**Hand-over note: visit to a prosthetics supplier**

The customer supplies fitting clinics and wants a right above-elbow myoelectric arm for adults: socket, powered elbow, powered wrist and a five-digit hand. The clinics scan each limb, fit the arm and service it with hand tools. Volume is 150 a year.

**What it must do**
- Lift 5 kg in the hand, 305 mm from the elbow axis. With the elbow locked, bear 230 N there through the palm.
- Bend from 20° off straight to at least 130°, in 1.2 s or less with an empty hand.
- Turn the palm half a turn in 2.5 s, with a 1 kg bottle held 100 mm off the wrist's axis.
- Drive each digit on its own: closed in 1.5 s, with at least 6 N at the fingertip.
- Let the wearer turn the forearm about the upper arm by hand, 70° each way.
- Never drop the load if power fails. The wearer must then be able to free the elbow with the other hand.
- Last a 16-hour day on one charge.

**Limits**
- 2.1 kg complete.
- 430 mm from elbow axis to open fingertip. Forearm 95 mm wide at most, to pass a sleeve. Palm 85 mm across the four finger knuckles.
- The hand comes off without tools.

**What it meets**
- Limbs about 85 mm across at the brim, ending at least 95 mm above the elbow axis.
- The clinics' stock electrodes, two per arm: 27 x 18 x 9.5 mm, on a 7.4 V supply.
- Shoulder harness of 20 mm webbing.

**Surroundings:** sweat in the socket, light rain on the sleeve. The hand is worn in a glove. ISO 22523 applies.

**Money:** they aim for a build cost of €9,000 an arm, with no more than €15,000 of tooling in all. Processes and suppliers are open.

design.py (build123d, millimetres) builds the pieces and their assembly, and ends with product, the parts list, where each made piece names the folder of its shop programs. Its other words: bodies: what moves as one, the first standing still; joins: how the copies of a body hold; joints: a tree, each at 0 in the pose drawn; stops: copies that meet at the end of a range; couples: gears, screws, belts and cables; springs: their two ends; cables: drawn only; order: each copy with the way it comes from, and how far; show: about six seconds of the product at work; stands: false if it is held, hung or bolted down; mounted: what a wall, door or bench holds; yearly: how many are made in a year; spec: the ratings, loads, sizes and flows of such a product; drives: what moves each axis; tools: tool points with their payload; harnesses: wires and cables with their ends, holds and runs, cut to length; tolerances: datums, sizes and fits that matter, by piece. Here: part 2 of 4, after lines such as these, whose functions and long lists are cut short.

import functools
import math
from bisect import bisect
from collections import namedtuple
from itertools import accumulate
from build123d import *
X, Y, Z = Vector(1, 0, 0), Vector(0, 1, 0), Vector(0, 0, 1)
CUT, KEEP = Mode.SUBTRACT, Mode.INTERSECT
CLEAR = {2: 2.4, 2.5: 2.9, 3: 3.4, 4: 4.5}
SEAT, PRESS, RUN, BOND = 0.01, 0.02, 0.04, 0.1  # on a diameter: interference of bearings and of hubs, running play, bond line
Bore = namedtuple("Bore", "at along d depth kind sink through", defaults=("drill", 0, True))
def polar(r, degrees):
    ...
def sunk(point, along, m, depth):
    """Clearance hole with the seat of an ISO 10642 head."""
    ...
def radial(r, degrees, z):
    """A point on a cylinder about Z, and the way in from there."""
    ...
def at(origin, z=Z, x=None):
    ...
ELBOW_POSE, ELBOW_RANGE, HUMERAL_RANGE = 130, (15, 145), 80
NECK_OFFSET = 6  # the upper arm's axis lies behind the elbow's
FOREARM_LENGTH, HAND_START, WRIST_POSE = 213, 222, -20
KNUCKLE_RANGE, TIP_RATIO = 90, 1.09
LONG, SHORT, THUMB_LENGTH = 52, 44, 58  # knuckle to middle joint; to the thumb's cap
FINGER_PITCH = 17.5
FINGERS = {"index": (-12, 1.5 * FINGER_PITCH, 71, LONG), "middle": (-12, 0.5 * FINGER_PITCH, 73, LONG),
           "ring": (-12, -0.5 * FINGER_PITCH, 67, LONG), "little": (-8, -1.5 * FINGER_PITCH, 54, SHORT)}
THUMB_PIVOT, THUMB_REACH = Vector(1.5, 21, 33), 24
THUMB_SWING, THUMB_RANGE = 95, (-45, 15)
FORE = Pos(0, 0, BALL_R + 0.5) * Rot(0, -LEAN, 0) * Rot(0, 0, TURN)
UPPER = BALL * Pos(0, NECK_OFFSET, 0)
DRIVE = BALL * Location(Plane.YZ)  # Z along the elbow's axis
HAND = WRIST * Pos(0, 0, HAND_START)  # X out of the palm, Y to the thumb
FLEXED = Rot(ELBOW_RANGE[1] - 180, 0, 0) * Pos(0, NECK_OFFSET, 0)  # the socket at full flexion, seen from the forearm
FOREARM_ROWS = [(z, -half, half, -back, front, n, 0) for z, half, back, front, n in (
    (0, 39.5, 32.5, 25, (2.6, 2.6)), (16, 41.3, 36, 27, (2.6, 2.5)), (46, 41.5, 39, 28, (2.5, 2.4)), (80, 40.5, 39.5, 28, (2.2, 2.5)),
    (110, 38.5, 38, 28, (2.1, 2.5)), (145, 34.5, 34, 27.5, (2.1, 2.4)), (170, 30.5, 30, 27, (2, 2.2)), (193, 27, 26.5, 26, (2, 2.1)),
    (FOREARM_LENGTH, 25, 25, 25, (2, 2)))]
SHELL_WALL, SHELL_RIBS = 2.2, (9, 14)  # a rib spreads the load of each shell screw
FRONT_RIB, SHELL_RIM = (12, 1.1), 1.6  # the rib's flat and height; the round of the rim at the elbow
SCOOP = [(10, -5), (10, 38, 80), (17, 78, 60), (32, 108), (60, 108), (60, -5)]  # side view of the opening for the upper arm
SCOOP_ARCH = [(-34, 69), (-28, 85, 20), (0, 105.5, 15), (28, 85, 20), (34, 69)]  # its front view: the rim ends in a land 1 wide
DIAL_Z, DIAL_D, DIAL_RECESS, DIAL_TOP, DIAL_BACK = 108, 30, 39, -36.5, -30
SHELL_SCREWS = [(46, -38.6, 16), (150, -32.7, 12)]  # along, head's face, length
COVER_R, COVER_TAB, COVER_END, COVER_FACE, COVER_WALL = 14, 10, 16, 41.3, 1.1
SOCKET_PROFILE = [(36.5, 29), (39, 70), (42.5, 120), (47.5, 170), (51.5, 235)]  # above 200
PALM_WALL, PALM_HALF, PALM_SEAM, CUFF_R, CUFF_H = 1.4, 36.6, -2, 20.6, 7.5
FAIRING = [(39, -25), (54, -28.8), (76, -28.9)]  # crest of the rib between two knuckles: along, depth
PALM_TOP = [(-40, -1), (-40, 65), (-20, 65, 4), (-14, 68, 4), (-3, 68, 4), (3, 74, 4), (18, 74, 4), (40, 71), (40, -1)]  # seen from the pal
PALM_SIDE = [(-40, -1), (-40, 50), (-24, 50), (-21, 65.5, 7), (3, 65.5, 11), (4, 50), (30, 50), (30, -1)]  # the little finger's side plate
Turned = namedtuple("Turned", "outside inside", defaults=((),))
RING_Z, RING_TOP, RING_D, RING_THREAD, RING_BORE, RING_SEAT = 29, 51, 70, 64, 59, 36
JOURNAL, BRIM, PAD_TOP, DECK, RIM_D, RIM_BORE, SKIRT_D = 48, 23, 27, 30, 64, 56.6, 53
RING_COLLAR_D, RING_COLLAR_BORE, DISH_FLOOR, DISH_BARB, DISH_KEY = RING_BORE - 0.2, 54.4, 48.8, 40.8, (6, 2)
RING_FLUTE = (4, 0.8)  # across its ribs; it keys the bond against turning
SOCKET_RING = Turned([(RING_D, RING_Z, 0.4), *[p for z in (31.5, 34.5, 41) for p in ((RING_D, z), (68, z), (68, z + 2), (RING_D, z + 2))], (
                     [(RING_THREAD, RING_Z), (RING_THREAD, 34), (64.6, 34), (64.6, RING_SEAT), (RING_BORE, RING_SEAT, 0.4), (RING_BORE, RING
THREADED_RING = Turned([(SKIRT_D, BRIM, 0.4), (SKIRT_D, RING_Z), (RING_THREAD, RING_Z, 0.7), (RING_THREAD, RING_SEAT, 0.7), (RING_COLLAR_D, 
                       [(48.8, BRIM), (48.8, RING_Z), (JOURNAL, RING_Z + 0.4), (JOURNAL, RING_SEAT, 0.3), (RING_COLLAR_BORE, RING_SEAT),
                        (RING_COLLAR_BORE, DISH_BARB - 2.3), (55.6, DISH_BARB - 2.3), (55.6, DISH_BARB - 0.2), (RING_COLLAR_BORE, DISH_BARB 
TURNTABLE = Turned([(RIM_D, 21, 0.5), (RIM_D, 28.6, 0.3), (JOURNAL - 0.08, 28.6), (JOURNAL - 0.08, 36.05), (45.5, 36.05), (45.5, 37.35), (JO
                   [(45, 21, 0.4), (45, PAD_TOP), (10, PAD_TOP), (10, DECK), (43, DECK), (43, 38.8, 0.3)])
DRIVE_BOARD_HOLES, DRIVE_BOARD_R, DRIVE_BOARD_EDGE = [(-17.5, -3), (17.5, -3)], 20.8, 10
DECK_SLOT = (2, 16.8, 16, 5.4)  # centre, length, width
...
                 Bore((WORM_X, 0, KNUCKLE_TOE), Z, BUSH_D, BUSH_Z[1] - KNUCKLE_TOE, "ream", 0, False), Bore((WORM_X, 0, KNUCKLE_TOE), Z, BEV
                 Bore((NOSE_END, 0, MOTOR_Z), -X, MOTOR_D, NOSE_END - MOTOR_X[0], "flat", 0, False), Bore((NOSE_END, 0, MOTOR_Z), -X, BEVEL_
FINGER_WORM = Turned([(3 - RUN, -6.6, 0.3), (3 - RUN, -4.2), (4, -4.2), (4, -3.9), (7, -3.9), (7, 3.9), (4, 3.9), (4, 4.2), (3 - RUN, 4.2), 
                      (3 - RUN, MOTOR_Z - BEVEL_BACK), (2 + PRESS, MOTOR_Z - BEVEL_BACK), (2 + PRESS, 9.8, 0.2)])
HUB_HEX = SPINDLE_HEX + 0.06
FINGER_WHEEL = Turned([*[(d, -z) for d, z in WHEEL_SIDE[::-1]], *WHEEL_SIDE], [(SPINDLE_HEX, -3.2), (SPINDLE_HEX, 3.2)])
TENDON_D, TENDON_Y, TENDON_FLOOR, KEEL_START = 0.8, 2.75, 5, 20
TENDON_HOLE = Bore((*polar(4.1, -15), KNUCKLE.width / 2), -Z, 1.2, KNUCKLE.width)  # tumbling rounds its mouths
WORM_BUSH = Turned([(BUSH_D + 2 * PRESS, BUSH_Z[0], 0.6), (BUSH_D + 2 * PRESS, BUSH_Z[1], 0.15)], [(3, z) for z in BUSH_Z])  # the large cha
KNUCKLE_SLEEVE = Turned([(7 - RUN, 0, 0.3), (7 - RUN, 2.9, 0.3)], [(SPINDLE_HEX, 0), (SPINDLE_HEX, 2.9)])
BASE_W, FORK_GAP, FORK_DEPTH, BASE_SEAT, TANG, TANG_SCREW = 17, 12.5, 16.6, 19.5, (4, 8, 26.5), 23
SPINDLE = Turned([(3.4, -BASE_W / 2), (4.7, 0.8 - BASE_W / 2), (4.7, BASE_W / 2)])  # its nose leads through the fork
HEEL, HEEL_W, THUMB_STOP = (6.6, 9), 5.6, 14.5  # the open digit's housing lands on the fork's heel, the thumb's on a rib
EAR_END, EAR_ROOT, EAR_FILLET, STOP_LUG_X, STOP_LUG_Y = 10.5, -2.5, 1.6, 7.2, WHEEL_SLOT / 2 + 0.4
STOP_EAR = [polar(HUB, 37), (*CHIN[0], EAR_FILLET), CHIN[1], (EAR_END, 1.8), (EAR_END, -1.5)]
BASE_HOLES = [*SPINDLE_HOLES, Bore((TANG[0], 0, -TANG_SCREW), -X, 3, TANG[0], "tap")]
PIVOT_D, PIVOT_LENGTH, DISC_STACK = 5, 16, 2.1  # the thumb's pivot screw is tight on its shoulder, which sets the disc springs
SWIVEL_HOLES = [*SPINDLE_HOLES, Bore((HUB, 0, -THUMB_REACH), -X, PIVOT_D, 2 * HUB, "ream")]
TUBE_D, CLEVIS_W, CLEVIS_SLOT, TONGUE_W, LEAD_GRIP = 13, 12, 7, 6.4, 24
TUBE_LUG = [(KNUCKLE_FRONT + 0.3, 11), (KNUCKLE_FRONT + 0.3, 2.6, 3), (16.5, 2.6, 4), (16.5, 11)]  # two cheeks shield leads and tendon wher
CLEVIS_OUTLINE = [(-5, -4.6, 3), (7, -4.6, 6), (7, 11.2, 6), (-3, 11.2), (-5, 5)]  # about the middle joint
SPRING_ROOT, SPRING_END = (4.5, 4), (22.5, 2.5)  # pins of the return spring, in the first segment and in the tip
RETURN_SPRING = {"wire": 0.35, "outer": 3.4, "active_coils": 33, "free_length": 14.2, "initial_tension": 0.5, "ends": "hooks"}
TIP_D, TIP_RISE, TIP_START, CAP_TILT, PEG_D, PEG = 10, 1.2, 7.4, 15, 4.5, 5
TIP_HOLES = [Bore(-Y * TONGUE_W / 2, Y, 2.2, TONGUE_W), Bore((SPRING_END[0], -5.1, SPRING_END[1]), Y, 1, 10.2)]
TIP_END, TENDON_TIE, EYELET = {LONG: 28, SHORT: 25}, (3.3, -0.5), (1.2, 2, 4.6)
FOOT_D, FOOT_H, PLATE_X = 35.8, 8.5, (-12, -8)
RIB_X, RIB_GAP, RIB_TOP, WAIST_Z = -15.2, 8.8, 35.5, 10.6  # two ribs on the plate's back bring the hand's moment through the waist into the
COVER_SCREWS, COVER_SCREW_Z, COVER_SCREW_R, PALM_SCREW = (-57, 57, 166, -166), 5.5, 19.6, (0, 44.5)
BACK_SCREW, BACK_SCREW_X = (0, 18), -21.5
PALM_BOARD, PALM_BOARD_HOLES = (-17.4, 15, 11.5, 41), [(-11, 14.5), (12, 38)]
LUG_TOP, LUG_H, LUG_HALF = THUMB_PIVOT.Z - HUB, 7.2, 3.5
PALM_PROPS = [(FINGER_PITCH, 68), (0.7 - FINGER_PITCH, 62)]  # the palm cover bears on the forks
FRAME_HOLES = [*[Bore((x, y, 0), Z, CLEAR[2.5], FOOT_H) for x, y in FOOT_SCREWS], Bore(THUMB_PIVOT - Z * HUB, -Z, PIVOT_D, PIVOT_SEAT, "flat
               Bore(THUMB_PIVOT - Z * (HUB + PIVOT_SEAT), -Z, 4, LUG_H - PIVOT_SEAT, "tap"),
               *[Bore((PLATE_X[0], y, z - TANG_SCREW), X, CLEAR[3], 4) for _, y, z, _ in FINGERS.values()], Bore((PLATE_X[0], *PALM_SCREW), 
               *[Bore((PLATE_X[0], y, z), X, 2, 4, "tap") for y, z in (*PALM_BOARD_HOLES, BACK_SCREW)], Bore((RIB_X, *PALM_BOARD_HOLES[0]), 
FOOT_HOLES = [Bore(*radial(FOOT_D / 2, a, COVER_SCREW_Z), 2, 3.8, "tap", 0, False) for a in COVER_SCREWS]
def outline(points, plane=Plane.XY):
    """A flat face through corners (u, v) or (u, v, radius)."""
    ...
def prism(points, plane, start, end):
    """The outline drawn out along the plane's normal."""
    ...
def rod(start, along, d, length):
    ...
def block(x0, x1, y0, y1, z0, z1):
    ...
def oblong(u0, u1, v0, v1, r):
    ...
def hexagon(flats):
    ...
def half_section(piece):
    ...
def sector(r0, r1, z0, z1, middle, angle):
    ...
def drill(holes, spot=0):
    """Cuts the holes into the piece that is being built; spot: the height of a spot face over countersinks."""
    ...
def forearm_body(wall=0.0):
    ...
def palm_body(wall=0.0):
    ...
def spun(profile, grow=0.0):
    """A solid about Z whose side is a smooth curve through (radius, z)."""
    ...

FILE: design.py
def make_forearm_shell():
    with BuildPart() as room:
        add(forearm_body(SHELL_WALL))
        add(block(-40, 40, -40, 40, WRIST_START, 220), mode=CUT)
        add([rod((0, KEEL, z), -Y, 10, 15) for z, *_ in SHELL_SCREWS] + [rod((0, DIAL_BACK + 2.5, DIAL_Z), -Y, DIAL_RECESS + 1, 15)], mode=CUT)
        floor = KEEL - 0.4
        add(block(-20, 20, -45, floor, 132, 166), mode=CUT)
        openings = ([(26.5, floor), (44, -4.5), (44, 44)], [(27.5, floor, 17), (27.5, 21, 22)])
        for (z, *_), width, half in zip(SHELL_SCREWS, SHELL_RIBS, openings):
            add(block(-45, 45, -45, 40, z - width / 2, z + width / 2) - prism(half + [(-x, *rest) for x, *rest in half[::-1]], Plane.XY, 0, FOREARM_LENGTH), mode=CUT)
    with BuildPart() as part:
        add(forearm_body())
        fillet(part.faces().sort_by(Axis.Z)[0].edges(), SHELL_RIM)
        flat, rise = FRONT_RIB[0] / 2, FRONT_RIB[1]
        loft([outline([(-flat, rise), (flat, rise), (flat + 5, rise - 5), (-flat - 5, rise - 5)], Plane((0, row[4], row[0]))) for row in FOREARM_ROWS[3:]])
        add(room.part, mode=CUT)
        add(rod(Z * (WRIST_START - 1), Z, WRIST_BORE, 40), mode=CUT)
        add([prism(CATCH_WELL, Plane.YZ, -CATCH_W / 2 - 0.3, CATCH_W / 2 + 0.3), rod(CATCH_PIVOT - 20 * X, X, CATCH_PIN[0], 40)], mode=CUT)
        # the opening that takes the upper arm, and the steps round the joint covers
        add(prism(SCOOP, Plane.YZ, -50, 50), mode=CUT)
        add(FLEXED * spun(SOCKET_PROFILE, 1.5), mode=CUT)
        add(upright(SCOOP_ARCH, 0, 40), mode=CUT)
        add([rod(-50 * X, X, 2 * COVER_R + 1, 100), block(-50, 50, -COVER_TAB - 0.5, 20, -1, COVER_END + 0.5)], mode=CUT)
        add(block(COVER_WALL - COVER_FACE, COVER_FACE - COVER_WALL, -3.5, 3.5, 10, 44), mode=CUT)  # cable ways over the side arms
        # the dial's well with its dished rim
        well = [(0, -DIAL_BACK - 3), (4.6, -DIAL_BACK - 3), (4.6, -DIAL_BACK - 0.5), (DIAL_D / 2 + 0.6, -DIAL_BACK - 0.5), (DIAL_D / 2 + 0.6, 34.8), (DIAL_RECESS / 2, 37.6), (DIAL_RECESS / 2 + 1.5, 41), (0, 41)]
        add(at(Z * DIAL_Z, -Y, X) * Solid.revolve(outline(well, Plane.XZ), 360, Axis.Z), mode=CUT)
        for z, y, _ in SHELL_SCREWS:
            drill([sunk((0, y, z), Y, 3, 14)], spot=3)
    return part.part


def make_dial():
    """Z out of the forearm; four scoops leave a star to grip."""
    with BuildPart() as part:
        revolve(outline([(0, 26.2), (3, 26.2), (3, 21.8), (4.25, 21.8), (4.25, -DIAL_BACK), (DIAL_D / 2, -DIAL_BACK), (DIAL_D / 2, -DIAL_TOP - 0.8, 1), (5, -DIAL_TOP + 0.4), (0, -DIAL_TOP + 0.4)], Plane.XZ), Axis.Z)
        with Locations((0, 0, -DIAL_TOP + 6.2)), PolarLocations(12.5, 4):
            Sphere(10.5, rotation=(90, 0, 90), mode=CUT)
    return part.part


TROUGH_GAP, TROUGH_WALL, TROUGH_START = 2.0, 1.5, 46.2
SWITCH_PLACE, JACK_PLACE = FLEXED * at(*radial(45.7, -113, 56)), FLEXED * at(*radial(42.3, -112, 70))  # the switch lies in a well, 5 clear of the flexed socket


def make_inner_cover():
    """The trough that closes the forearm under the flexed upper arm."""
    with BuildPart() as part:
        add(FLEXED * spun(SOCKET_PROFILE, TROUGH_GAP + TROUGH_WALL))
        add([rod((x, WALL_TOP, z), Y, 7.4, 25) for x, z in TROUGH_SCREWS])
        add([SWITCH_PLACE * Solid.make_cone(7, 9.5, 9.5, Plane((0, 0, -2.5))), JACK_PLACE * rod(-3 * Z, Z, 12, 4)])
        # wings close the opening beside the trough, and a bulkhead shields the main board
        scoop = prism(SCOOP, Plane.YZ, -40, 40)
        add(scoop.translate(-Y * TROUGH_WALL) - scoop)
        add(block(-23, 23, FLOOR + 0.3, 5, TROUGH_START, TROUGH_START + 1.4) - [block(-10.4, 10.4, KEEL, TONGUE_TOP + 0.3, 40, 50), block(-2, 3, KEEL, -13.5, 40, 50)])
        add(block(-ARM_OUT, ARM_OUT, KEEL, 40, TROUGH_START, 106), mode=KEEP)
        add(FLEXED * spun(SOCKET_PROFILE, TROUGH_GAP), mode=CUT)
        add(SWITCH_PLACE * Solid.make_cone(6.4, 8.4, 8, Plane((0, 0, 0.2))), mode=CUT)
        add(forearm_body(SHELL_WALL + 0.4), mode=KEEP)
        add([block(s * (ARM_IN - 0.2), s * 40, -20, 8, 40, OUTER_ARM_END + 1) for s in (-1, 1)], mode=CUT)
        for x, z in TROUGH_SCREWS:
            drill([Bore((x, WALL_TOP, z), Y, CLEAR[2], 2), Bore((x, WALL_TOP + 1.5, z), Y, 4.2, 30)])
        for place in (SWITCH_PLACE, JACK_PLACE):
            add([place * rod(-4 * Z, Z, 6 + BOND, 4), place * rod(-Z, Z, 8.6, 4)], mode=CUT)
    return part.part


# ================================================================ hand skin
def outside_cuff(wall):
    """All round the hand's straight cuff and the flare above it."""
    return Solid.revolve(outline([(CUFF_R - wall, -1), (40, -1), (40, CUFF_H + 9), (CUFF_R + 12 - wall, CUFF_H + 9), (CUFF_R - wall, CUFF_H)], Plane.XZ), 360, Axis.Z)


def fairing(y):
    """The back of the hand falls away to its sides, and the rib with it."""
    return Solid.make_loft([outline([(0, -0.5), (1.5, -1.55), (2.6, -1.55), (2.6, 1.55), (1.5, 1.55), (0, 0.5)], Plane((x + abs(y) / 20, y, z))).outer_wire() for z, x in FAIRING])


@functools.cache
def hand_skin():
    with BuildPart() as room:
        add(palm_body(PALM_WALL))
        add([*[rod((PLATE_X[0], *place), -X, 5.6, 20) for place in (PALM_SCREW, BACK_SCREW)], rod((PLATE_X[1], *PALM_SCREW), X, 6.4, 25), block(-30, 30, -30, 30, -2, FOOT_H)], mode=CUT)
        add([block(-40, -21.5, k * FINGER_PITCH - 1.6, k * FINGER_PITCH + 1.6, 34, 80) for k in (-1, 0, 1)], mode=CUT)  # ribs between the knuckles
        add(block(PALM_SEAM, 20, -40, -33.5, 38, 80), mode=CUT)  # the side plate is thicker where no fork backs it
        add(outside_cuff(2.3), mode=CUT)
    with BuildPart() as part:
        add(palm_body())
        revolve(outline([(0, 0), (CUFF_R - 0.6, 0), (CUFF_R + 3, 3.6), (CUFF_R + 3, CUFF_H), (CUFF_R, CUFF_H), (CUFF_R - 1, FOOT_H), (0, FOOT_H)], Plane.XZ), Axis.Z)
        add(outside_cuff(0), mode=CUT)
        add([fairing(k * FINGER_PITCH) for k in (-1, 0, 1)])
        add(room.part, mode=CUT)
        add(rod(-Z, Z, FOOT_D + BOND, FOOT_H + 1.5), mode=CUT)
        add(prism(PALM_TOP, Plane.YZ, -40, 40), mode=KEEP)
        add(block(-39, 29, -41, -19.5, 51, 80) - prism(PALM_SIDE, Plane.XZ, 0, 50), mode=CUT)
        add(block(PALM_SEAM, 20, -33.25, -19.5, 51, 60), mode=CUT)
        # a slot for each knuckle, and the hollow in which the thumb swings
        for x, y, z, _ in FINGERS.values():
            add(prism([(x - 25, z - 15, 1), (x, z - 15), (x, z + 2), (x + 30, z + 2), (x + 30, z + 30), (x - 25, z + 30)], Plane.XZ, -y - 7, -y + 7), mode=CUT)
        add(thumb_hollow(), mode=CUT)
        for a in COVER_SCREWS:
            point, way = radial(COVER_SCREW_R, a, COVER_SCREW_Z)
            drill([sunk(point, way, 2, 3)], spot=3)
        drill([sunk((BACK_SCREW_X, *BACK_SCREW), X, 2, 10)], spot=2)
        drill([Bore((PLATE_X[0], *PALM_SCREW), -X, 1.7, 8), Bore((PLATE_X[1], *PALM_SCREW), X, 2.5, 4), Bore((PLATE_X[1] + 3, *PALM_SCREW), X, 4.6, 20)])
    return part.part


def thumb_hollow():
    plan = [(-9.5, -5), (-9.5, 40), (40, 40), (40, -13), (2, -9.8), (-4, -9)]
    wide = [(-7, 7.5, 1), (-7, 40), (40, 40), (40, -10.5), (7, -7.6, 1), (7.5, 7.5, 7)]
    over = [block(3, 15, -10.8, 10, HUB, 10), rod(Z, Z, 9.8, HUB + DISC_STACK + 3.4)]  # room for the motor's leads and the pivot screw's head
    return (prism(plan, Plane.XY, -HUB - 0.6, HUB + 0.6) + [prism(wide, Plane.XY, -16.5, 10), *over]).translate(THUMB_PIVOT)


def palm_side(gap):
    return block(PALM_SEAM + gap, 40, -50, 50, -1, 90) + rod((PLATE_X[1] - 1, *PALM_SCREW), X, 8, 12)


def make_back_cover():
    with BuildPart() as part:
        add(hand_skin())
        add(palm_side(-0.15), mode=CUT)
    return part.part


def make_palm_cover():
    with BuildPart() as part:
        add(hand_skin())
        add(palm_side(0.15), mode=KEEP)
        add([block(PLATE_X[0] + HUB + 0.2, 5.2, y - 1.4, y + 1.4, z - 1.5, z + 1.5) for y, z in PALM_PROPS])
    return part.part


def motor_sleeve(end, keel):
    """The tube round a digit's motor, with the keel that takes its leads and tendon."""
    tube = Turned([(TUBE_D + 0.6, KNUCKLE_FRONT), (TUBE_D + 0.6, NOSE_END + 1), (TUBE_D, NOSE_END + 6),
                   (TUBE_D, end - 4), (TUBE_D - 0.8, end - 3.6), (TUBE_D, end - 3.2), (CLEVIS_W - 0.2, end)])  # a seam sets off its end
    return [at(Z * MOTOR_Z, X, -Z) * Solid.revolve(half_section(tube), 360, Axis.Z), prism(oblong(-keel / 2, keel / 2, 4.2, 10, 1.2), Plane.YZ, KEEL_START, max(MOTOR_X[1] + 3.2, end - 2.5))]


def motor_room():
    length = MOTOR_X[1] + 2.2
    return [rod(Z * MOTOR_Z, X, NOSE_D + BOND, NOSE_END + 0.3), rod(Z * MOTOR_Z, X, MOTOR_D + 0.3, length),
            block(NOSE_END + 1, LEAD_GRIP - 1, -1.1, 1.1, 5.1, 9), block(LEAD_GRIP + 1, length, -1.1, 1.1, 5.1, 9), rod((LEAD_GRIP - 1, 0, 6.1), X, 1.9, 2), block(LEAD_GRIP - 1, LEAD_GRIP + 1, -0.6, 0.6, 6.1, 9)]


def finger_tube(length):
    about = lambda points: [(length + p[0], PIP_Z + p[1], *p[2:]) for p in points]
    with BuildPart() as part:
        extrude(outline(about(CLEVIS_OUTLINE), Plane.XZ), CLEVIS_W / 2, both=True)
        fillet([e for e in part.edges() if abs(e.center().Y) > CLEVIS_W / 2 - 0.01], 1.2)
        add(motor_sleeve(length - 2, 8.6))
        add([prism(TUBE_LUG, Plane.XZ, y - 0.8, y + 0.8) for y in (-4.8, 4.8)])
        add(motor_room(), mode=CUT)
        add(prism(about([(-4.6, -8), (9, -8), (9, 6.2), (-4.6, 6.2, 3)]), Plane.XZ, -CLEVIS_SLOT / 2, CLEVIS_SLOT / 2), mode=CUT)
        add(block(length - 7, length, -CLEVIS_SLOT / 2, CLEVIS_SLOT / 2, 0, 4.1), mode=CUT)
        # the tendon's ways run inside the keel, out of reach of what the hand grips
        way = [(KEEL_START - 1, 4.7), (KEEL_START + 2, TENDON_FLOOR), (length - 9, TENDON_FLOOR), (length - 6, 4.8), (length - 6, 0), (length, 0), (length, 6.3), (37, 6.3), (37, 9), (KEEL_START + 2, 9), (KEEL_START + 2, 6.3), (KEEL_START - 1, 6.3)]
        add([prism(way, Plane.XZ, y - 0.7, y + 0.7) for y in (-TENDON_Y, TENDON_Y)], mode=CUT)
        drill(clevis_holes(length))
    return part.part


def clevis_holes(length):
    return [Bore((length, CLEVIS_W / 2, PIP_Z), -Y, 2, CLEVIS_W), Bore((length + SPRING_ROOT[0], CLEVIS_W / 2, PIP_Z + SPRING_ROOT[1]), -Y, 1, CLEVIS_W)]


def make_finger_tube():
    return finger_tube(LONG)


def make_little_finger_tube():
    return finger_tube(SHORT)


TIP_CAP = {length: Pos(end, 0, TIP_RISE + 0.6) * Rot(0, 90 + CAP_TILT, 0) for length, end in TIP_END.items()}
THUMB_CAP = Pos(THUMB_LENGTH, 0, MOTOR_Z - 3.5) * Rot(0, 90 + CAP_TILT, 0)


def make_thumb_tube():
    with BuildPart() as part:
        add(motor_sleeve(SHORT, 4))
        rings = ((Pos(SHORT, 0, MOTOR_Z) * Rot(0, 90, 0), CLEVIS_W - 0.2), (Pos(SHORT + 8, 0, MOTOR_Z - 1) * Rot(0, 100, 0), 11.6), (THUMB_CAP, 9.4))
        loft([place * Face(Wire.make_circle(d / 2)) for place, d in rings])
        add(THUMB_CAP * rod(-Z, Z, PEG_D, PEG + 1))
        add(motor_room(), mode=CUT)
    return part.part


def finger_tip(length):
    """The two outer segments in one, about the middle joint."""
    with BuildPart() as part:
        rings = ((Pos(TIP_START, 0, TIP_RISE) * Rot(0, 90, 0), TIP_D + 0.6), (Pos(17, 0, TIP_RISE + 0.3) * Rot(0, 90, 0), TIP_D), (TIP_CAP[length], TIP_D))
        loft([place * Face(Wire.make_circle(d / 2)) for place, d in rings])
        extrude(outline([(-3.4, -3.4, 3.3), (TIP_START + 1, -3.4), (TIP_START + 1, 1.7), (-3.4, 1.7, 1.5)], Plane.XZ), 2.3, both=True)
        root = [(-2, 0.9), (4.8, 0.9), (4.8, -3.4), (TIP_START + 1, -3.4), (TIP_START + 1, 3.4), (0.5, 3.4)]
        add([rod(-Y * TONGUE_W / 2, Y, 5.4, TONGUE_W), prism(root, Plane.XZ, -TONGUE_W / 2, TONGUE_W / 2)])  # the tendon's pulleys, and the tongue's root
        add(TIP_CAP[length] * rod(-Z, Z, PEG_D, PEG + 1))
        # room for the return spring; the tendon loop passes through an eyelet at the pulleys' rim
        room, start = RETURN_SPRING["outer"] + 0.4, Vector(SPRING_ROOT[0], 0, SPRING_ROOT[1])
        back = (start - (SPRING_END[0], 0, SPRING_END[1])).normalized()
        end = Vector(SPRING_END[0], 0, SPRING_END[1]) - 1.3 * back
        add(prism([(-5, 1.7), (2, 1.7), (6, 0.6), (end.X, 0.6), (end.X, end.Z + 0.5), (start.X, start.Z + 0.5), (-5, start.Z + 0.5)], Plane.XZ, -room / 2, room / 2), mode=CUT)
        add(rod(end, back, room - 0.05, 20), mode=CUT)
        drill([*TIP_HOLES, Bore((TENDON_TIE[0], -4, TENDON_TIE[1]), Y, EYELET[1], 8)])
    return part.part


def make_finger_tip():
    return finger_tip(LONG)


def make_little_finger_tip():
    return finger_tip(SHORT)


def make_finger_pad():
    with BuildPart() as part:
        revolve(outline([(PEG_D / 2 + 0.05, 0), (4.5, 0), (4.2, 4, 8), (2.4, 10, 2.5), (0, 10), (0, PEG + 0.2), (PEG_D / 2, PEG + 0.2)], Plane.XZ), Axis.Z)
    return part.part


def make_knuckle_housing():
    with BuildPart() as part:
        extrude(outline(KNUCKLE_OUTLINE, Plane.XZ), KNUCKLE_W / 2, both=True)
        fillet([e for e in part.edges() if abs(e.center().Y) > KNUCKLE_W / 2 - 0.01 and e.center().X < KNUCKLE_FRONT - 0.01], KNUCKLE_EDGE)
        add(rod(Z * MOTOR_Z, X, NOSE_D, NOSE_END))
        add(prism(oblong(SLOT_BACK, 20, -WHEEL_SLOT / 2, WHEEL_SLOT / 2, 2.1), Plane.XY, KNUCKLE_TOE, SLOT_TOP), mode=CUT)
        drill(KNUCKLE_HOLES)
    return part.part


# Each digit's frame, closed as drawn, the thumb last; then the frames of the four tips.
SWIVEL = HAND * at(THUMB_PIVOT + Y * THUMB_REACH, Y, Z)
DIGITS = [*[HAND * Pos(x, y, z) for x, y, z, _ in FINGERS.values()], SWIVEL]
MIDDLE_JOINTS = [digit * Pos(f[3], 0, PIP_Z) for digit, f in zip(DIGITS, FINGERS.values())]
TIPS = [joint * Rot(0, KNUCKLE_RANGE * TIP_RATIO, 0) for joint in MIDDLE_JOINTS]
PADS = [*[tip * TIP_CAP[f[3]] for tip, f in zip(TIPS, FINGERS.values())], SWIVEL * THUMB_CAP]


# ================================================================ turned pieces and gearing
def lathe(piece, holes=(), hex_bore=0):
    with BuildPart() as part:
        revolve(half_section(piece), Axis.Z)
        if hex_bore:
            add(prism(hexagon(hex_bore), Plane.XY, piece.inside[0][1], piece.inside[1][1]), mode=CUT)
        drill(holes)
    return part.part


def ring(bore, d, z0, z1):
    return lathe(Turned([(d, z0), (d, z1)], [(bore, z0), (bore, z1)] if bore else ()))


def coil(spring, length):
    return ring(spring["outer"] - 2 * spring["wire"], spring["outer"], 0, length)


FLANK = math.radians(20)


def lead_angle(gearing):
    return math.degrees(math.atan(gearing.module / gearing.worm_d))


def groove_width(gearing, r):
    return gearing.module * (math.pi / 2 + gearing.backlash) + 2 * (r - gearing.worm_d / 2) * math.tan(FLANK)


def worm(piece, gearing):
    """One start, right-handed; a groove faces +X at z = 0."""
    lead, root, crest = math.pi * gearing.module, gearing.worm_d / 2 - 1.25 * gearing.module, gearing.worm_d / 2 + 1.2 * gearing.module
    gap = outline([(r, s * groove_width(gearing, r) / 2) for r, s in ((root, -1), (crest, -1), (crest, 1), (root, 1))], Plane.XZ)
    turn = Solid.sweep(gap, Wire([Edge.make_helix(lead, lead, gearing.worm_d / 2)]), is_frenet=True)
    count = math.ceil(gearing.length / lead / 2) + 2
    with BuildPart() as part:
        add(lathe(piece).rotate(Axis.Z, 90))
        for k in range(-count, count):
            add(turn.translate(Z * k * lead), mode=CUT)
    return part.part


def worm_wheel(gearing, bore):
    """Involute teeth at the worm's lead angle; a tooth faces +X at z = 0."""
    m, count, pitch_r = gearing.module, gearing.teeth, gearing.module * gearing.teeth / 2
    base, root, tip = pitch_r * math.cos(FLANK), pitch_r - 1.25 * m, pitch_r + m
    involute = lambda r: math.tan(a := math.acos(min(base / r, 1))) - a
    half = lambda r: math.degrees((math.pi / 2 - gearing.backlash) / count + involute(pitch_r) - involute(r))
    flank = (root, base, pitch_r, tip)
    twist = math.degrees(gearing.width * math.tan(math.radians(lead_angle(gearing))) / pitch_r)
    teeth = [polar(r, 360 * k / count + s * half(r) - twist / 2) for k in range(count) for s in (-1, 1) for r in flank[::-s]]
    with BuildPart() as part:
        add(Solid.extrude_linear_with_rotation(outline(teeth, Plane.XY.offset(-gearing.width / 2)), (0, 0, 0), Z * gearing.width, twist))
        add(prism(bore, Plane.XY, -5, 5), mode=CUT)
    return part.part


def rolled_gap(gearing, z):
    """The gap that a hob of the worm's shape rolls out of a gashed wheel, at z from its middle plane; it faces +X."""
    m, worm_r, pitch_r = gearing.module, gearing.worm_d / 2, gearing.module * gearing.teeth / 2
    crest = math.sqrt((worm_r + 1.25 * m) ** 2 - z * z)

    def cut_by(u, side):
        """u: how far the point of the thread lies from the worm's axis, toward the wheel's."""
        r = math.hypot(u, z)
        along = side * ((math.pi + 2 * gearing.backlash) * m - groove_width(gearing, r)) / 2 + m / 2 * math.atan2(z, u)
        touch = (u - worm_r) / (side * math.tan(FLANK) * u / r + m / 2 * z / r ** 2)  # here the flank's normal meets the pitch point
        return Vector(pitch_r + worm_r - u, touch, z).rotate(Axis.Z, math.degrees((along - touch) / pitch_r))

    near, far = ([cut_by(crest + (worm_r - 1.3 * m - crest) * k / 4, side) for k in range(5)] for side in (-1, 1))
    root = [near[0], *(Vector(pitch_r - 1.25 * m, side * 0.35 * m + z * m / (gearing.worm_d + 2 * m), z) for side in (-1, 1)), far[0]]
    return Wire([Edge.make_spline(near), Edge.make_spline(far), Edge.make_line(near[-1], far[-1]), *map(Edge.make_line, root, root[1:])])


def hexagon_flats(flats, z0, z1):
    """What is milled off a shaft to leave a hexagon."""
    return rod(Z * z0, Z, 2 * flats, z1 - z0) - prism(hexagon(flats), Plane.XY, z0, z1)


# ================================================================ upper-arm rotation
def make_socket_ring():
    with BuildPart() as part:
        revolve(half_section(SOCKET_RING), Axis.Z)
        add(block(-RING_FLUTE[0] / 2, RING_FLUTE[0] / 2, RING_D / 2 - RING_FLUTE[1], RING_D, RING_Z, RING_TOP), mode=CUT)
        drill([RING_LOCK_HOLE])
    return part.part


def make_threaded_ring():
    with BuildPart() as part:
        revolve(half_section(THREADED_RING), Axis.Z)
        add(sector(23, 27, BRIM, STOP_NOTCH_TOP, 180, 2 * HUMERAL_RANGE + 2 * math.degrees(math.asin(STOP_PIN_D / 48.8))), mode=CUT)
        add(block(-DISH_KEY[0] / 2, DISH_KEY[0] / 2, 25, 31, DISH_FLOOR - DISH_KEY[1], RING_TOP), mode=CUT)
        drill([COLLAR_LOCK_HOLE])
    return part.part


def make_turntable():
    with BuildPart() as part:
        revolve(half_section(TURNTABLE), Axis.Z)
        with BuildSketch(Plane.XY.offset(BRIM)):
            Circle(RIM_BORE / 2)
            Circle(JOURNAL / 2 + 0.15, mode=CUT)
        extrude(amount=6, mode=CUT)
        with BuildSketch(Plane.XY.offset(PAD_TOP)), Locations(DECK_SLOT[:2]):
            SlotOverall(*DECK_SLOT[2:])
        extrude(amount=DECK - PAD_TOP, mode=CUT)
        drill(TURNTABLE_HOLES + RIM_HOLES)
    return part.part


BAND_R, BAND_TOP, BAND_DIMPLE = RIM_BORE / 2 - 0.15, 28.5, 27.7
BAND_SEAT = Bore((0, BAND_R, RIM_SCREW_Z), -Y, 4.1, BAND_R - BAND_DIMPLE, "flat", 0, False)

def make_friction_band():
    with BuildPart() as part:
        add(sector(SKIRT_D / 2, BAND_R, BRIM, BAND_TOP, 90, 60))
        drill([BAND_SEAT])
    return part.part


def port(length, grow, start, end):
    half, r = length / 2 + grow, PORT_W / 2 + grow
    return prism(oblong(PORT_R - r, PORT_R + r, -half, half, r), Plane.XY, start, end)


def make_connector_housing():
    """It snaps into the threaded ring, so the socket screws on round it and its wires stay still."""
    rim, r = RING_COLLAR_D / 2 - 0.2, RING_COLLAR_BORE / 2 - 0.1
    with BuildPart() as part:
        arm = [(r - 1.7, DISH_FLOOR), (r - 0.8, DISH_BARB - 2.5), (r - 0.2, DISH_BARB - 2.5), (r + 0.5, DISH_BARB), (r, DISH_BARB + 0.9), (r, DISH_FLOOR)]  # 15 degrees to go in, 30 to come out
        revolve(outline([(0, DISH_FLOOR), *arm, (rim, DISH_FLOOR), (rim, RING_TOP, 0.4), (rim - 1.2, RING_TOP), (24.5, DISH_TOP), (0, DISH_TOP)], Plane.XZ), Axis.Z)
        add([sector(r - 2, 31, RING_SEAT, DISH_FLOOR, 90 * k, 66) for k in range(4)], mode=CUT)  # four snap arms remain
        add(block(0.2 - DISH_KEY[0] / 2, DISH_KEY[0] / 2 - 0.2, 26.4, 28.8, DISH_FLOOR - DISH_KEY[1] + 0.3, DISH_FLOOR))
        add(block(-3, 3, -31, -r - 0.4, DISH_FLOOR, RING_TOP), mode=CUT)  # a notch to prise it out
        add(sector(PORT_R - 3.6, PORT_R + 3.8, DISH_TOP - PORT_SINK, RING_TOP, -48, 122), mode=CUT)
        add([port(length, 0.9, DISH_TOP - CAP_T, DISH_FLOOR).rotate(Axis.Z, a) for a, length in BLIND_PORTS])
        add([port(length, 0, 46, 52).rotate(Axis.Z, a) for a, length in BLIND_PORTS], mode=CUT)
        add(port(LIVE_PORT[1], 0.2, 46, 52).rotate(Axis.Z, LIVE_PORT[0]), mode=CUT)
        add([rod((x, y, PORT_BOARD_Z + BOARD_T), Z, 4.8, 5) for x, y in PORT_BOARD_HOLES])
        drill([Bore((x, y, PORT_BOARD_Z), Z, 1.7, 6.3) for x, y in PORT_BOARD_HOLES])
        # the lens-shaped thumb rest
        wheel = Plane(origin=(14.6, 0, DISH_TOP + 79.4), x_dir=Z, z_dir=X)
        add(Solid.make_torus(75, 5, wheel).rotate(Axis.Z, LIVE_PORT[0] - 78), mode=CUT)
    return part.part


def blanking_cap(length):
    """A rubber plug, drawn at its free size."""
    with BuildPart() as part:
        add(port(length, CAP_SQUEEZE, DISH_TOP - CAP_T, DISH_TOP))
    return part.part


def make_blanking_cap():
    return blanking_cap(BLIND_PORTS[0][1])


def make_small_blanking_cap():
    return blanking_cap(BLIND_PORTS[2][1])


def make_port_boot():
    """It is threaded on the electrodes' leads, pushed down over their plug and its neck filled with silicone; drawn at its free size."""
    length, floor, mouth = LIVE_PORT[1], DISH_TOP - PORT_SINK, oblong(PORT_R - 1.7, PORT_R + 1.7, -3.8, 3.8, 0.5)
    level = lambda z, across, along: outline(oblong(PORT_R - across, PORT_R + across, -along, along, 0.9 * across), Plane.XY.offset(z))
    with BuildPart() as part:
        add([port(length, 0.2 + CAP_SQUEEZE, DISH_FLOOR - 0.5, floor), port(length, 1, floor, floor + 1)])
        loft([level(floor + 1, 2.9, 5.3), level(BOOT_TOP, 2, 2)])
        add([prism(mouth, Plane.XY, DISH_FLOOR - 1, floor + 1), rod((PORT_R, 0, floor), Z, BOOT_BORE, 10)], mode=CUT)
        loft([outline(mouth, Plane.XY.offset(floor + 1)), level(BOOT_TOP - 1.5, 1.15, 1.15)], mode=CUT)
    return part.part


def make_loop_clip():
    with BuildPart() as part:
        extrude(outline([(-1.6, -1.8), (1.9, -1.8, 1), (1.9, 1.8, 1), (-1.6, 1.8)]), 1.3, both=True)
        add([rod(-2 * Z, Z, 1.5, 4), block(0, 2, -0.35, 0.35, -2, 2)], mode=CUT)
    return part.part


STRAP_EYE = -3.6
CLAMP_HOLES = [Bore((0, 0, 2), -Z, CLEAR[3], 2), Bore((0, STRAP_EYE, 2), -Z, 1.5, 2)]


def make_strap_clamp():
    with BuildPart() as part:
        extrude(outline(oblong(-7, 7, -5.4, 3.1, 2)), 2, dir=Z)
        drill(CLAMP_HOLES)
    return part.part


# ================================================================ elbow drive
def make_ball_core():
    with BuildPart() as part:
        for d, end in ((COLLAR_D, 4.5), (SPLINE_D, 9), (CORE_D, 16.5)):
            with BuildSketch(Plane.YZ.offset(SPLINE_HALF)) as lobe:
                Circle(d / 2)
                with Locations((2, 0)):
                    Rectangle(28, PAD_TOP, align=(Align.CENTER, Align.MIN))
                fillet(lobe.vertices().filter_by(lambda v: 5 < v.Y < PAD_TOP - 1), 3.2)
            extrude(amount=end - SPLINE_HALF)
        add([rod(X * 0.5, X, COLLAR_D, 4), rod(X * SPLINE_HALF, X, CORE_D, CORE_END - SPLINE_HALF)])
        add(block(9, 20, -20, 20, 20.7, 30) - rod((0, NECK_OFFSET, 20), Z, 45 - BOND, 10), mode=CUT)  # the turntable's pilot
        add([rod((0, 0, 0), X, SPLINE_D, SPLINE_HALF), rod((0, 0, 0), X, STATOR_D, STATOR_Z[1])], mode=CUT)
        add(rod(X * SMALL_BEARING_Z, X, BEARING_BOSS_D, SMALL_BEARING[2]))
        add([rod((0, 0, 0), X, SMALL_BEARING[1] + SEAT, WAVE_WASHER_Z[1]), rod((0, 0, 0), X, 12, CORE_END)], mode=CUT)
        width, reach, end = LEAD_SLOT
        add(prism(oblong(10, reach, -width / 2, width / 2, 2.6), Plane.YZ, 0, end).rotate(Axis.X, STATOR_LEADS), mode=CUT)
        add(rod(X * PILOT_Z, X, CORE_D + 1, 2) - rod(X * PILOT_Z, X, PILOT_D - PRESS, 2), mode=CUT)
        drill([*CORE_HOLES, BALL_SCREW_HOLE])
    return part.part


BUNDLE_D, CLIP_R, CLIP_W, CLIP = 3.3, CORE_D / 2 + 2.5, 3.5, DRIVE * Pos(0, 0, 17) * Rot(0, 0, 40)


def make_cable_clip():
    with BuildPart() as part:
        extrude(outline([(CLIP_R - 3, -2.8), (CLIP_R + 2.3, -2.8, 1.5), (CLIP_R + 2.3, 2.8, 1.5), (CLIP_R - 3, 2.8)]), CLIP_W, dir=Z)
        add([rod((0, 0, 0), Z, CORE_D, CLIP_W), rod(X * CLIP_R, Z, BUNDLE_D, CLIP_W), block(CLIP_R, CLIP_R + 3, -0.8, 0.8, 0, CLIP_W)], mode=CUT)
    return part.part


def make_gear_housing():
    return lathe(GEAR_HOUSING, GEAR_HOUSING_HOLES)


def make_output_shaft():
    with BuildPart() as part:
        revolve(half_section(OUTPUT_SHAFT), Axis.Z)
        add(hexagon_flats(OUTPUT_HEX + PRESS, -ARM_OUT, -HEX_END), mode=CUT)
        drill(OUTPUT_HOLES + OUTPUT_PIN_HOLES)
    return part.part


def brake_flats():
    return [block(-6, 6, s * BRAKE_FLATS / 2, s * 6, FLATS_Z, 25) for s in (-1, 1)]


def make_rotor_shaft():
    with BuildPart() as part:
        revolve(half_section(ROTOR_SHAFT), Axis.Z)
        add(brake_flats(), mode=CUT)
    return part.part


def make_cable_tube():
    return ring(5.2, 6, *TUBE_Z)


def make_cable_guide():
    """A trumpet that stands still with the ball: the wires bend over it, clear of the turning tube's mouth."""
    flare, rim = BRAKE_END - GUIDE_Z - 0.4, (BRAKE_BORE - BOND) / 2
    with BuildPart() as part:
        revolve(outline([(GUIDE_THROAT / 2, GUIDE_Z, 0.3), (rim, GUIDE_Z), (rim, BRAKE_END), (GUIDE_THROAT / 2, BRAKE_END, flare)], Plane.XZ), Axis.Z)
    return part.part


def make_release_spring():
    return coil(RELEASE_SPRING, RELEASE_SPRING_LENGTH)


def make_brake_cap():
    ends = 270 - ELBOW_RANGE[1] - STOP_SPARE, 270 - ELBOW_RANGE[0] + STOP_SPARE
    with BuildPart() as part:
        revolve(half_section(BRAKE_CAP), Axis.Z)
        add(sector(NOTCH_R, 15, NOTCH_FLOOR, ARM_IN, sum(ends) / 2, ends[1] - ends[0]), mode=CUT)
        add([block(0, 15, -STOP_W / 2, STOP_W / 2, NOTCH_FLOOR, ARM_IN).rotate(Axis.Z, a) - rod(Z, Z, 2 * NOTCH_R, 40) for a in ends], mode=CUT)
        add([prism(oblong(-w / 2, CAP_SLOT_R, -w / 2, w / 2, 1.55), Plane.XY, PILOT_Z, top).rotate(Axis.Z, a) for w, top, a in CAP_SLOTS], mode=CUT)
        drill(CAP_HOLES)
    return part.part


def make_arm_bush():
    return lathe(ARM_BUSH)


def make_stop_pad():
    with BuildPart() as part:
        Cylinder(STOP_PAD[0] / 2, STOP_PAD[1])
    return part.part


def side_arm(side, end, raised, eye, holes):
    """X to the front, Y to the wrist, Z along the elbow's axis."""
    with BuildPart() as part:
        with BuildSketch(Plane.XY.offset(side * ARM_IN)) as plan:
            add(outline([(7.5, 0), (7.5, 46), (4, end, 4), (-11, end, 4), (-11, 46), (-8.5, 30), (-8.5, 0)]))
            Circle(ARM_EYE_R)
            fillet(plan.vertices().filter_by(lambda v: 5 < v.Y < 10), 3.2)
            with Locations(ARM_WINDOW[:2]):
                SlotOverall(*ARM_WINDOW[2:], rotation=90, mode=CUT)
        extrude(amount=ARM_OUT - ARM_IN, dir=side * Z)
        add(block(-13, 13, -13, 8, side * ARM_IN, side * (ARM_IN + REBATE)) - prism(oblong(-REBATE_R, REBATE_R, -REBATE_R, 30, REBATE_R), Plane.XY, -40, 40), mode=CUT)
        add(raised)
        add(eye, mode=CUT)
        drill(holes)
    return part.part


def make_outer_side_arm():
    hub = [rod(-ARM_IN * Z, Z, ARM_HUB_D, ARM_IN - ARM_HUB_END), rod(-ARM_IN * Z, Z, SHOULDER_D, ARM_IN + OUTPUT_BEARING_Z)]
    return side_arm(-1, OUTER_ARM_END, hub, prism(hexagon(OUTPUT_HEX), Plane.XY, -40, 0), OUTER_ARM_HOLES)


def make_inner_side_arm():
    lug = block(-STOP_W / 2, STOP_W / 2, *STOP_R, STOP_END, ARM_IN) & rod(Z, Z, 2 * STOP_R[1] - 0.02, 40)
    return side_arm(1, INNER_ARM_END, lug, rod(Z, Z, ARM_BUSH_D, 40), [*INNER_ARM_HOLES, PAD_HOLE])


SENSOR = (8, ARM_OUT, ARM_OUT + 3)


def make_sensor_holder():
    with BuildPart() as part:
        revolve(outline([(4.05, SENSOR[1]), (9.5, SENSOR[1]), (9.5, SENSOR[2]), (4.05, SENSOR[2])], Plane.XZ), Axis.Z)
        add(block(-1.8, 1.8, 0, 10, ARM_OUT, 40), mode=CUT)
    return part.part


# ================================================================ forearm frame and lift assist
def upright(points, y0, y1):
    return prism(points, Plane.XZ, -y1, -y0)


def make_chassis():
    web_in, web_out, wall_in, under = CHASSIS_SECTION
    with BuildPart() as part:
        add(block(-web_out, web_out, KEEL, FLOOR, 30, 160))
        for s, end in ((-1, 89), (1, 80)):
            add([block(s * web_in, s * web_out, KEEL, LEDGE, 48, 100), block(s * web_in, s * ARM_IN, under, LEDGE, 48, 100), block(s * wall_in, s * ARM_IN, under, WALL_TOP, 48, end)])
            add(block(s * 4, s * 10, KEEL, ROLLER.Y + 2.8, 39, ROLLER.Z + 3))
        # the tongue under the battery, the worm's bearing and the arbor's posts
        add(upright([(-10, 87.5), (5.6, 87.5), (5.6, 106.5, 3.2), (10, 106.5), (10, 160), (-16, 160), (-16, 100)], KEEL, TONGUE_TOP))
        add([rod((0, KEEL, DIAL_Z), Y, 11, LEDGE - KEEL), block(*POST, KEEL, WALL_TOP, 87.5, 99.4), block(24, 28, under, -2, 88, 100), block(-10, 10, KEEL, TONGUE_TOP, 39, 49.5)])
        add(block(POST[1], -1, KEEL, LEDGE, 99.6, 106) - rod((POST[1] + 3.05, KEEL, 99.6), Y, 6.1, 20))
        # the beam that leads the forearm's moment to the driven side arm
        add(upright([(-web_out, 80), (-web_in, 80), (-web_in, 87.5, 3.2), (POST[1], 87.5), (POST[1], DIAL_Z), (0, DIAL_Z), (0, DIAL_Z + 5.5), (-web_out, DIAL_Z + 5.5)], KEEL, LEDGE))
        add([block(x, -web_in, y, LEDGE, 48, DIAL_Z) for x, y in ((-wall_in, -22.5), (-31.5, -19.5))])
        add(upright(CHASSIS_PLAN, KEEL, WALL_TOP), mode=KEEP)
        add([upright(oblong(*pocket, 3.2), FLOOR - PIN_POCKET_DEPTH, FLOOR) for pocket in PIN_POCKETS], mode=CUT)
        drill([*CHASSIS_HOLES, DIAL_STOP_HOLE])
    return part.part


def make_battery_cradle():
    half, end = BATTERY[0] / 2 + 0.2, BATTERY_Z + BATTERY[2] + 0.3
    with BuildPart() as part:
        add(prism([(-CRADLE_HALF, TONGUE_TOP, 2.5), (CRADLE_HALF, TONGUE_TOP, 2.5), (CRADLE_HALF, CRADLE_TOP), (-CRADLE_HALF, CRADLE_TOP)], Plane.XY, BATTERY_Z - 1.4, 142))
        add(block(-8, 8, TONGUE_TOP, CRADLE_TOP, 142, end + 1.6))
        add(block(-half, half, BATTERY_Y, 10, BATTERY_Z, end), mode=CUT)
        add(block(-30, 30, TONGUE_TOP, CRADLE_TOP, TIE_Z - TIE_W / 2 - 0.3, TIE_Z + TIE_W / 2 + 0.3) - prism(tie_loop(0), Plane.XY, 0, end), mode=CUT)
        drill([sunk((x, TONGUE_TOP + 2, z), -Y, 3, 2) for x, z in CRADLE_SCREWS], spot=2)
    return part.part


def tie_loop(grow):
    """The way of the tie round battery and cradle."""
    side = [(CRADLE_HALF + grow, TONGUE_TOP + TIE_T + 0.2 - grow, 2.5 + grow), (CRADLE_HALF + grow, CRADLE_TOP), (BATTERY[0] / 2 - 0.3 + grow, BATTERY_Y + BATTERY[1] + grow, 3 + grow)]
    return side + [(-x, *rest) for x, *rest in side[::-1]]


def make_battery_tie():
    with BuildPart() as part:
        extrude(outline(tie_loop(TIE_T), Plane.XY.offset(TIE_Z)), TIE_W / 2, both=True)
        extrude(outline(tie_loop(0), Plane.XY.offset(TIE_Z)), TIE_W, both=True, mode=CUT)
    return part.part


def make_assist_worm():
    return worm(ASSIST_WORM, ASSIST)


FLAT_ANGLE = math.degrees(math.acos((2 * ARBOR_FLAT + RUN) / ARBOR_D))
ARBOR_BORE = [polar(ARBOR_D / 2 + 0.02, FLAT_ANGLE + (180 - FLAT_ANGLE) * k / 12) for k in range(25)]  # round, with one flat


def make_assist_wheel():
    return worm_wheel(ASSIST, ARBOR_BORE)


def make_assist_arbor():
    with BuildPart() as part:
        revolve(half_section(ASSIST_ARBOR), Axis.Z)
        add(block(ARBOR_FLAT, 5, -4, 4, -3, 31), mode=CUT)
        add(prism(oblong(-TANG_SLOT / 2, TANG_SLOT / 2, SPIRAL_Z[0] - 1, 32, TANG_SLOT / 2), Plane.YZ, TANG_FLOOR, 5), mode=CUT)  # for the spring's tang
        drill([DIAL_FINGER_HOLE])
    return part.part


def fusee(share):
    """Radius, z and angle of the strap's middle, from the tip (0) to the root (1)."""
    return [a + (b - a) * share for a, b in (*zip(FUSEE_TIP, FUSEE_ROOT), FUSEE_ANGLES)]


def fusee_section(r, z, degrees):
    floor, rim = r - CORD_D / 2 + 0.02, r + 0.9
    return outline([(3.5, z - 1.6), (rim, z - 1.6), (rim, z - 0.8), (floor, z - 0.6), (floor, z + 0.6), (rim, z + 0.8), (rim, DRUM_Z[0] + 0.5), (3.5, DRUM_Z[0] + 0.5)], Plane.XZ).rotate(Axis.Z, degrees)


def make_spring_drum():
    """The spring's barrel. The strap winds down the fusee as the arm rises, and then on the hub beside it."""
    with BuildPart() as part:
        add([rod(Z * 3.2, Z, 13, 0.8), rod(Z * 3.2, Z, 2 * FUSEE_ROOT[0] - CORD_D, 7), rod(Z * DRUM_Z[0], Z, DRUM_D, DRUM_Z[1] - DRUM_Z[0])])
        loft([fusee_section(*fusee(k / 12)) for k in range(13)])
        add([rod(Z * 10.6, Z, DRUM_BORE, 12), block(-17, -14, -0.9, 0.05, 10.6, 21)], mode=CUT)
        # the strap goes down a hole near the tip and is knotted in a pocket
        r, z, degrees = fusee(1 / 12)
        drill([DRUM_HOLE, Bore(*radial(r + 1, degrees, z), 1.5, 6), Bore((*polar(r - 4, degrees - 4), 5), Z, 3.2, DRUM_Z[0] - 5)])
    return part.part


def make_strap_roller():
    return lathe(STRAP_ROLLER)


# ================================================================ wrist
def make_wrist_ring():
    with BuildPart() as part:
        revolve(half_section(WRIST_RING), Axis.Z)
        add(block(0, KEYWAY[1], -KEYWAY[0] / 2, KEYWAY[0] / 2, WRIST_START, ROTATOR_SEAT), mode=CUT)
        # the pawl's pocket and window, and the groove for its pin
        half, pin = CATCH_W / 2 + 0.1, CATCH_PIN[0] / 2 + 0.02
        add([upright(oblong(-half, half, CATCH_POCKET, 220, 1.6), CATCH_FLOOR, 25), upright(oblong(-half, half, *CATCH_WINDOW, 1.6), 17, 25)], mode=CUT)
        add(block(-15, 15, CATCH_FLOOR, 25, CATCH_PIVOT.Z - pin, CATCH_PIVOT.Z + pin), mode=CUT)
    return part.part


def make_lock_sleeve():
    return lathe(LOCK_SLEEVE)


def make_wrist_catch():
    with BuildPart() as part:
        extrude(outline(CATCH_OUTLINE, Plane.YZ), CATCH_W / 2, both=True)
        drill(CATCH_HOLES)
    return part.part


def make_catch_spring():
    return coil(CATCH_SPRING, CATCH_SPRING_LENGTH)


def make_hand_coupling():
    return lathe(COUPLING, COUPLING_HOLES, WRIST_HEX)


# ================================================================ palm and digits
def make_palm_frame():
    index, middle, ring_, little = (f[2] - BASE_SEAT for f in FINGERS.values())
    step = FINGER_PITCH
    neck = [(13.2, FOOT_H - 1), (13.2, FOOT_H), (11, FOOT_H, 2.1), (11, 12.8, 2.1), (13.5, 12.8)]
    plate = [*neck, (THUMB_PIVOT.Y + LUG_HALF, LUG_TOP - LUG_H), (31, 42, 4), (31, index), (step + 2, index, 2.1), (step, middle), (0, middle), (0, ring_, 2.1), (-step, ring_),
             (-step, little, 2.1), (-30.5, little), (-30.5, 29), *[(-y, *rest) for y, *rest in neck[::-1]]]
    rib = [*neck, (13.5, RIB_TOP, 4), (RIB_GAP / 2, RIB_TOP, 4), (RIB_GAP / 2, FOOT_H, 2.1), (1, FOOT_H), (1, FOOT_H - 1)]
    with BuildPart() as part:
        add([prism([(s * y, *rest) for y, *rest in rib], Plane.YZ, RIB_X, PLATE_X[0]) for s in (-1, 1)])
        add(block(-30, 30, -30, 30, 0, WAIST_Z) - rod((0, 0, 0), Z, FOOT_D, WAIST_Z), mode=CUT)
        Cylinder(FOOT_D / 2, FOOT_H, align=(Align.CENTER, Align.CENTER, Align.MIN))
        add(prism(plate, Plane.YZ, *PLATE_X))
        add(block(PLATE_X[1], THUMB_PIVOT.X + 4, THUMB_PIVOT.Y - LUG_HALF, THUMB_PIVOT.Y + LUG_HALF, LUG_TOP - LUG_H, LUG_TOP))
        add([rod((0, 0, 0), Z, 22, 1.7), rod((0, 0, 0), Z, 14, FOOT_H)], mode=CUT)
        add(prism(oblong(-RIB_GAP / 2, RIB_GAP / 2, 22, 38, 4), Plane.YZ, *PLATE_X), mode=CUT)
        drill(FRAME_HOLES + FOOT_HOLES)
    return part.part


def fork(below, holes, rib=()):
    """Two cheeks about a knuckle; below: its outline (y, z) under the floor; rib: what stands on the floor."""
    w, gap = BASE_W / 2, FORK_GAP / 2
    with BuildPart() as part:
        extrude(outline([(-w, HUB), (-w, 3 - BASE_SEAT), *below, (w, 3 - BASE_SEAT), (w, HUB), (gap, HUB), (gap, -FORK_DEPTH, 1.6), *rib, (-gap, -FORK_DEPTH, 1.6), (-gap, HUB)], Plane.YZ), HUB, both=True)
        add(block(-9, 9, -9, 9, 0, 9) - rod(-9 * Y, Y, 2 * HUB, 18), mode=CUT)
        add(prism(hexagon(SPINDLE_HEX - PRESS), Plane.XZ, -9, 9), mode=CUT)
        drill(holes)
    return part.part


def stop_ear(closed):
    """The ear on the cheek at +Y, with its lug; closed: the knuckle's angle at which the chin lands."""
    head = [(*polar(math.hypot(x, z), math.degrees(math.atan2(z, x)) - closed), *r) for x, z, *r in STOP_EAR]
    root = EAR_ROOT - HUB * math.tan(math.radians(closed))
    with BuildPart() as part:
        extrude(outline([(HUB - 2, root - 2), *head, (HUB, root, EAR_FILLET), (HUB, root - 2)], Plane.XZ.offset(-STOP_LUG_Y)), BASE_W / 2 - STOP_LUG_Y, dir=Y)
        add(block(0, STOP_LUG_X, 0, FORK_GAP / 2, -FORK_DEPTH, HUB), mode=CUT)
    return part.part


def digit_base(back):
    """back: the side of X on which the back of the hand lies."""
    seat, (thick, wide, end) = BASE_W / 2 - 3, TANG
    heel = [(0, -BASE_SEAT), (HEEL[1], -BASE_SEAT), (HEEL[1], KNUCKLE_BACK), (HEEL[0], KNUCKLE_BACK), (HEEL[0], -FORK_DEPTH), (0, -FORK_DEPTH)]
    with BuildPart() as part:
        add(fork([(-seat, -BASE_SEAT), (seat, -BASE_SEAT)], ()))
        add(prism([(-seat, -BASE_SEAT), (-wide / 2, -end, 2), (wide / 2, -end, 2), (seat, -BASE_SEAT)], Plane.YZ, 0, thick))
        add(prism([(back * x, z) for x, z in heel], Plane.XZ, -HEEL_W / 2, HEEL_W / 2))
        add(stop_ear(0).rotate(Axis.Z, 180 if back > 0 else 0))
        drill(BASE_HOLES)
    return part.part


def make_digit_base():
    return digit_base(1)


def make_little_digit_base():
    return digit_base(-1)


def make_thumb_swivel():
    rib = [(HEEL_W / 2, -FORK_DEPTH, 1.6), (HEEL_W / 2, -THUMB_STOP), (-HEEL_W / 2, -THUMB_STOP), (-HEEL_W / 2, -FORK_DEPTH, 1.6)]
    with BuildPart() as part:
        add(fork([(-5, -BASE_SEAT - 0.5, 3), (-5, -THUMB_REACH - 5, 4.9), (5, -THUMB_REACH - 5, 4.9), (5, -BASE_SEAT - 0.5, 3)], SWIVEL_HOLES, rib))
        add(stop_ear(THUMB_RANGE[1]).mirror(Plane.XZ))  # on the cheek away from the motor's leads
    return part.part


def make_finger_worm():
    return worm(FINGER_WORM, KNUCKLE)


def make_finger_wheel():
    """Its teeth wrap the worm and bear along lines; a tooth faces +X."""
    gap = Solid.make_loft([rolled_gap(KNUCKLE, (KNUCKLE.width + 0.1) * k / 4) for k in range(-2, 3)])
    with BuildPart() as part:
        revolve(half_section(FINGER_WHEEL), Axis.Z)
        add([gap.rotate(Axis.Z, 360 * (k + 0.5) / KNUCKLE.teeth) for k in range(KNUCKLE.teeth)], mode=CUT)
        add(prism(hexagon(HUB_HEX), Plane.XY, -5, 5), mode=CUT)
        drill([TENDON_HOLE])
    return part.part


def make_worm_bush():
    return lathe(WORM_BUSH)


def make_knuckle_sleeve():
    return lathe(KNUCKLE_SLEEVE, hex_bore=HUB_HEX)

def make_knuckle_spindle():
    """It drives out the short slave pin on which wheel and sleeves are lined up."""
    with BuildPart() as part:
        extrude(outline(hexagon(SPINDLE_HEX)), BASE_W / 2, both=True)
        revolve(half_section(SPINDLE), Axis.Z, mode=KEEP)
    return part.part


def spring_pins(k):
    return (MIDDLE_JOINTS[k] * Pos(SPRING_ROOT[0], 0, SPRING_ROOT[1])).position, (TIPS[k] * Pos(SPRING_END[0], 0, SPRING_END[1])).position


SPRING_LENGTH = round((spring_pins(0)[0] - spring_pins(0)[1]).length - 1, 2)


def make_return_spring():
    return coil(RETURN_SPRING, SPRING_LENGTH)


# ================================================================ circuit boards, bare
def board(edge, holes):
    with BuildPart() as part:
        extrude(edge, BOARD_T, dir=Z)
        drill([Bore((x, y, 0), Z, 2.3, BOARD_T) for x, y in holes])
    return part.part


def make_port_board():
    return board(outline(PORT_BOARD), PORT_BOARD_HOLES)


def make_drive_board():
    return board((Face(Wire.make_circle(DRIVE_BOARD_R)) - block(-30, 30, DRIVE_BOARD_EDGE, 30, -1, 1)).face(), DRIVE_BOARD_HOLES)


def make_main_board():
    x0, x1, z0, z1 = MAIN_BOARD
    return board(outline(oblong(x0, x1, -z1, -z0, 2)), [(x, -z) for x, z in MAIN_BOARD_HOLES])


def make_palm_board():
    return board(outline(oblong(*PALM_BOARD, 2)), PALM_BOARD_HOLES)


PORT_PCB, DRIVE_PCB = UPPER * Pos(0, 0, PORT_BOARD_Z), UPPER * Pos(0, 0, DECK + SPACER)
MAIN_PCB, PALM_PCB = FORE * at(Y * (FLOOR + SPACER), Y, X), HAND * at(X * (PLATE_X[1] + SPACER), X, Y)


# ================================================================ bought parts
@functools.cache
def screw(kind, d, length):
    r, tip = d / 2, [(0, -length), (d * 0.38, -length), (d / 2, d * 0.12 - length)]
    head = {"ISO4762": [(r, 0), ({2: 1.9, 2.5: 2.25, 3: 2.75}.get(d), 0), ({2: 1.9, 2.5: 2.25, 3: 2.75}.get(d), d, d / 10), (0, d)],
            "ISO10642": [(r, -0.62 * d), (1.12 * d, 0), (0, 0)],
            "ISO7380": [(r, 0), (0.95 * d, 0), (0.95 * d, 0.55 * d, 0.45 * d), (0, 0.55 * d)],
            "ISO4026": [(r, 0), (0, 0)],
            "TAPPING": [(r, 0), (0.96 * d, 0), (0.96 * d, 0.75 * d, 0.45 * d), (0, 0.75 * d)]}[kind]
    if kind == "TAPPING":
        tip = [(0, -length), (0.1 * d, -length), (r, 0.8 * d - length)]
    with BuildPart() as part:
        revolve(outline(tip + head, Plane.XZ), Axis.Z)
        add(prism(hexagon(d * (0.5 if kind == "ISO4026" else 0.67)), Plane.XY, head[-1][1] - 0.4 * d, 5), mode=CUT)
    return part.part


@functools.cache
def dowel(d, length):
    return lathe(Turned([(d, 0, d / 10), (d, length, d / 10)]))


@functools.cache
def race(size, outer):
    bore, d, width = size
    split = bore + 0.32 * (d - bore)
    track = lambda land, play: [(land, 0), (land, 0.35 * width - play), (split + 1 + 2 * play, 0.35 * width - play), (split + 1 + 2 * play, 0.65 * width + play), (land, 0.65 * width + play), (land, width)]
    return lathe(Turned([(d, 0, 0.3), (d, width, 0.3)], track(split + 0.5, 0.02)) if outer else Turned(track(split, 0), [(bore, 0, 0.3), (bore, width, 0.3)]))


def circlip(bore, d, z, gap, thick=1.2, lugs=None):
    """lugs: the radii between which its two eyes lie."""
    with BuildPart() as part:
        add(sector(bore / 2, d / 2, z, z + thick, 0, 360 - gap))
        if lugs:
            add([sector(*lugs, z, z + thick, s * (170 - gap / 2), 20) for s in (-1, 1)])
    return part.part
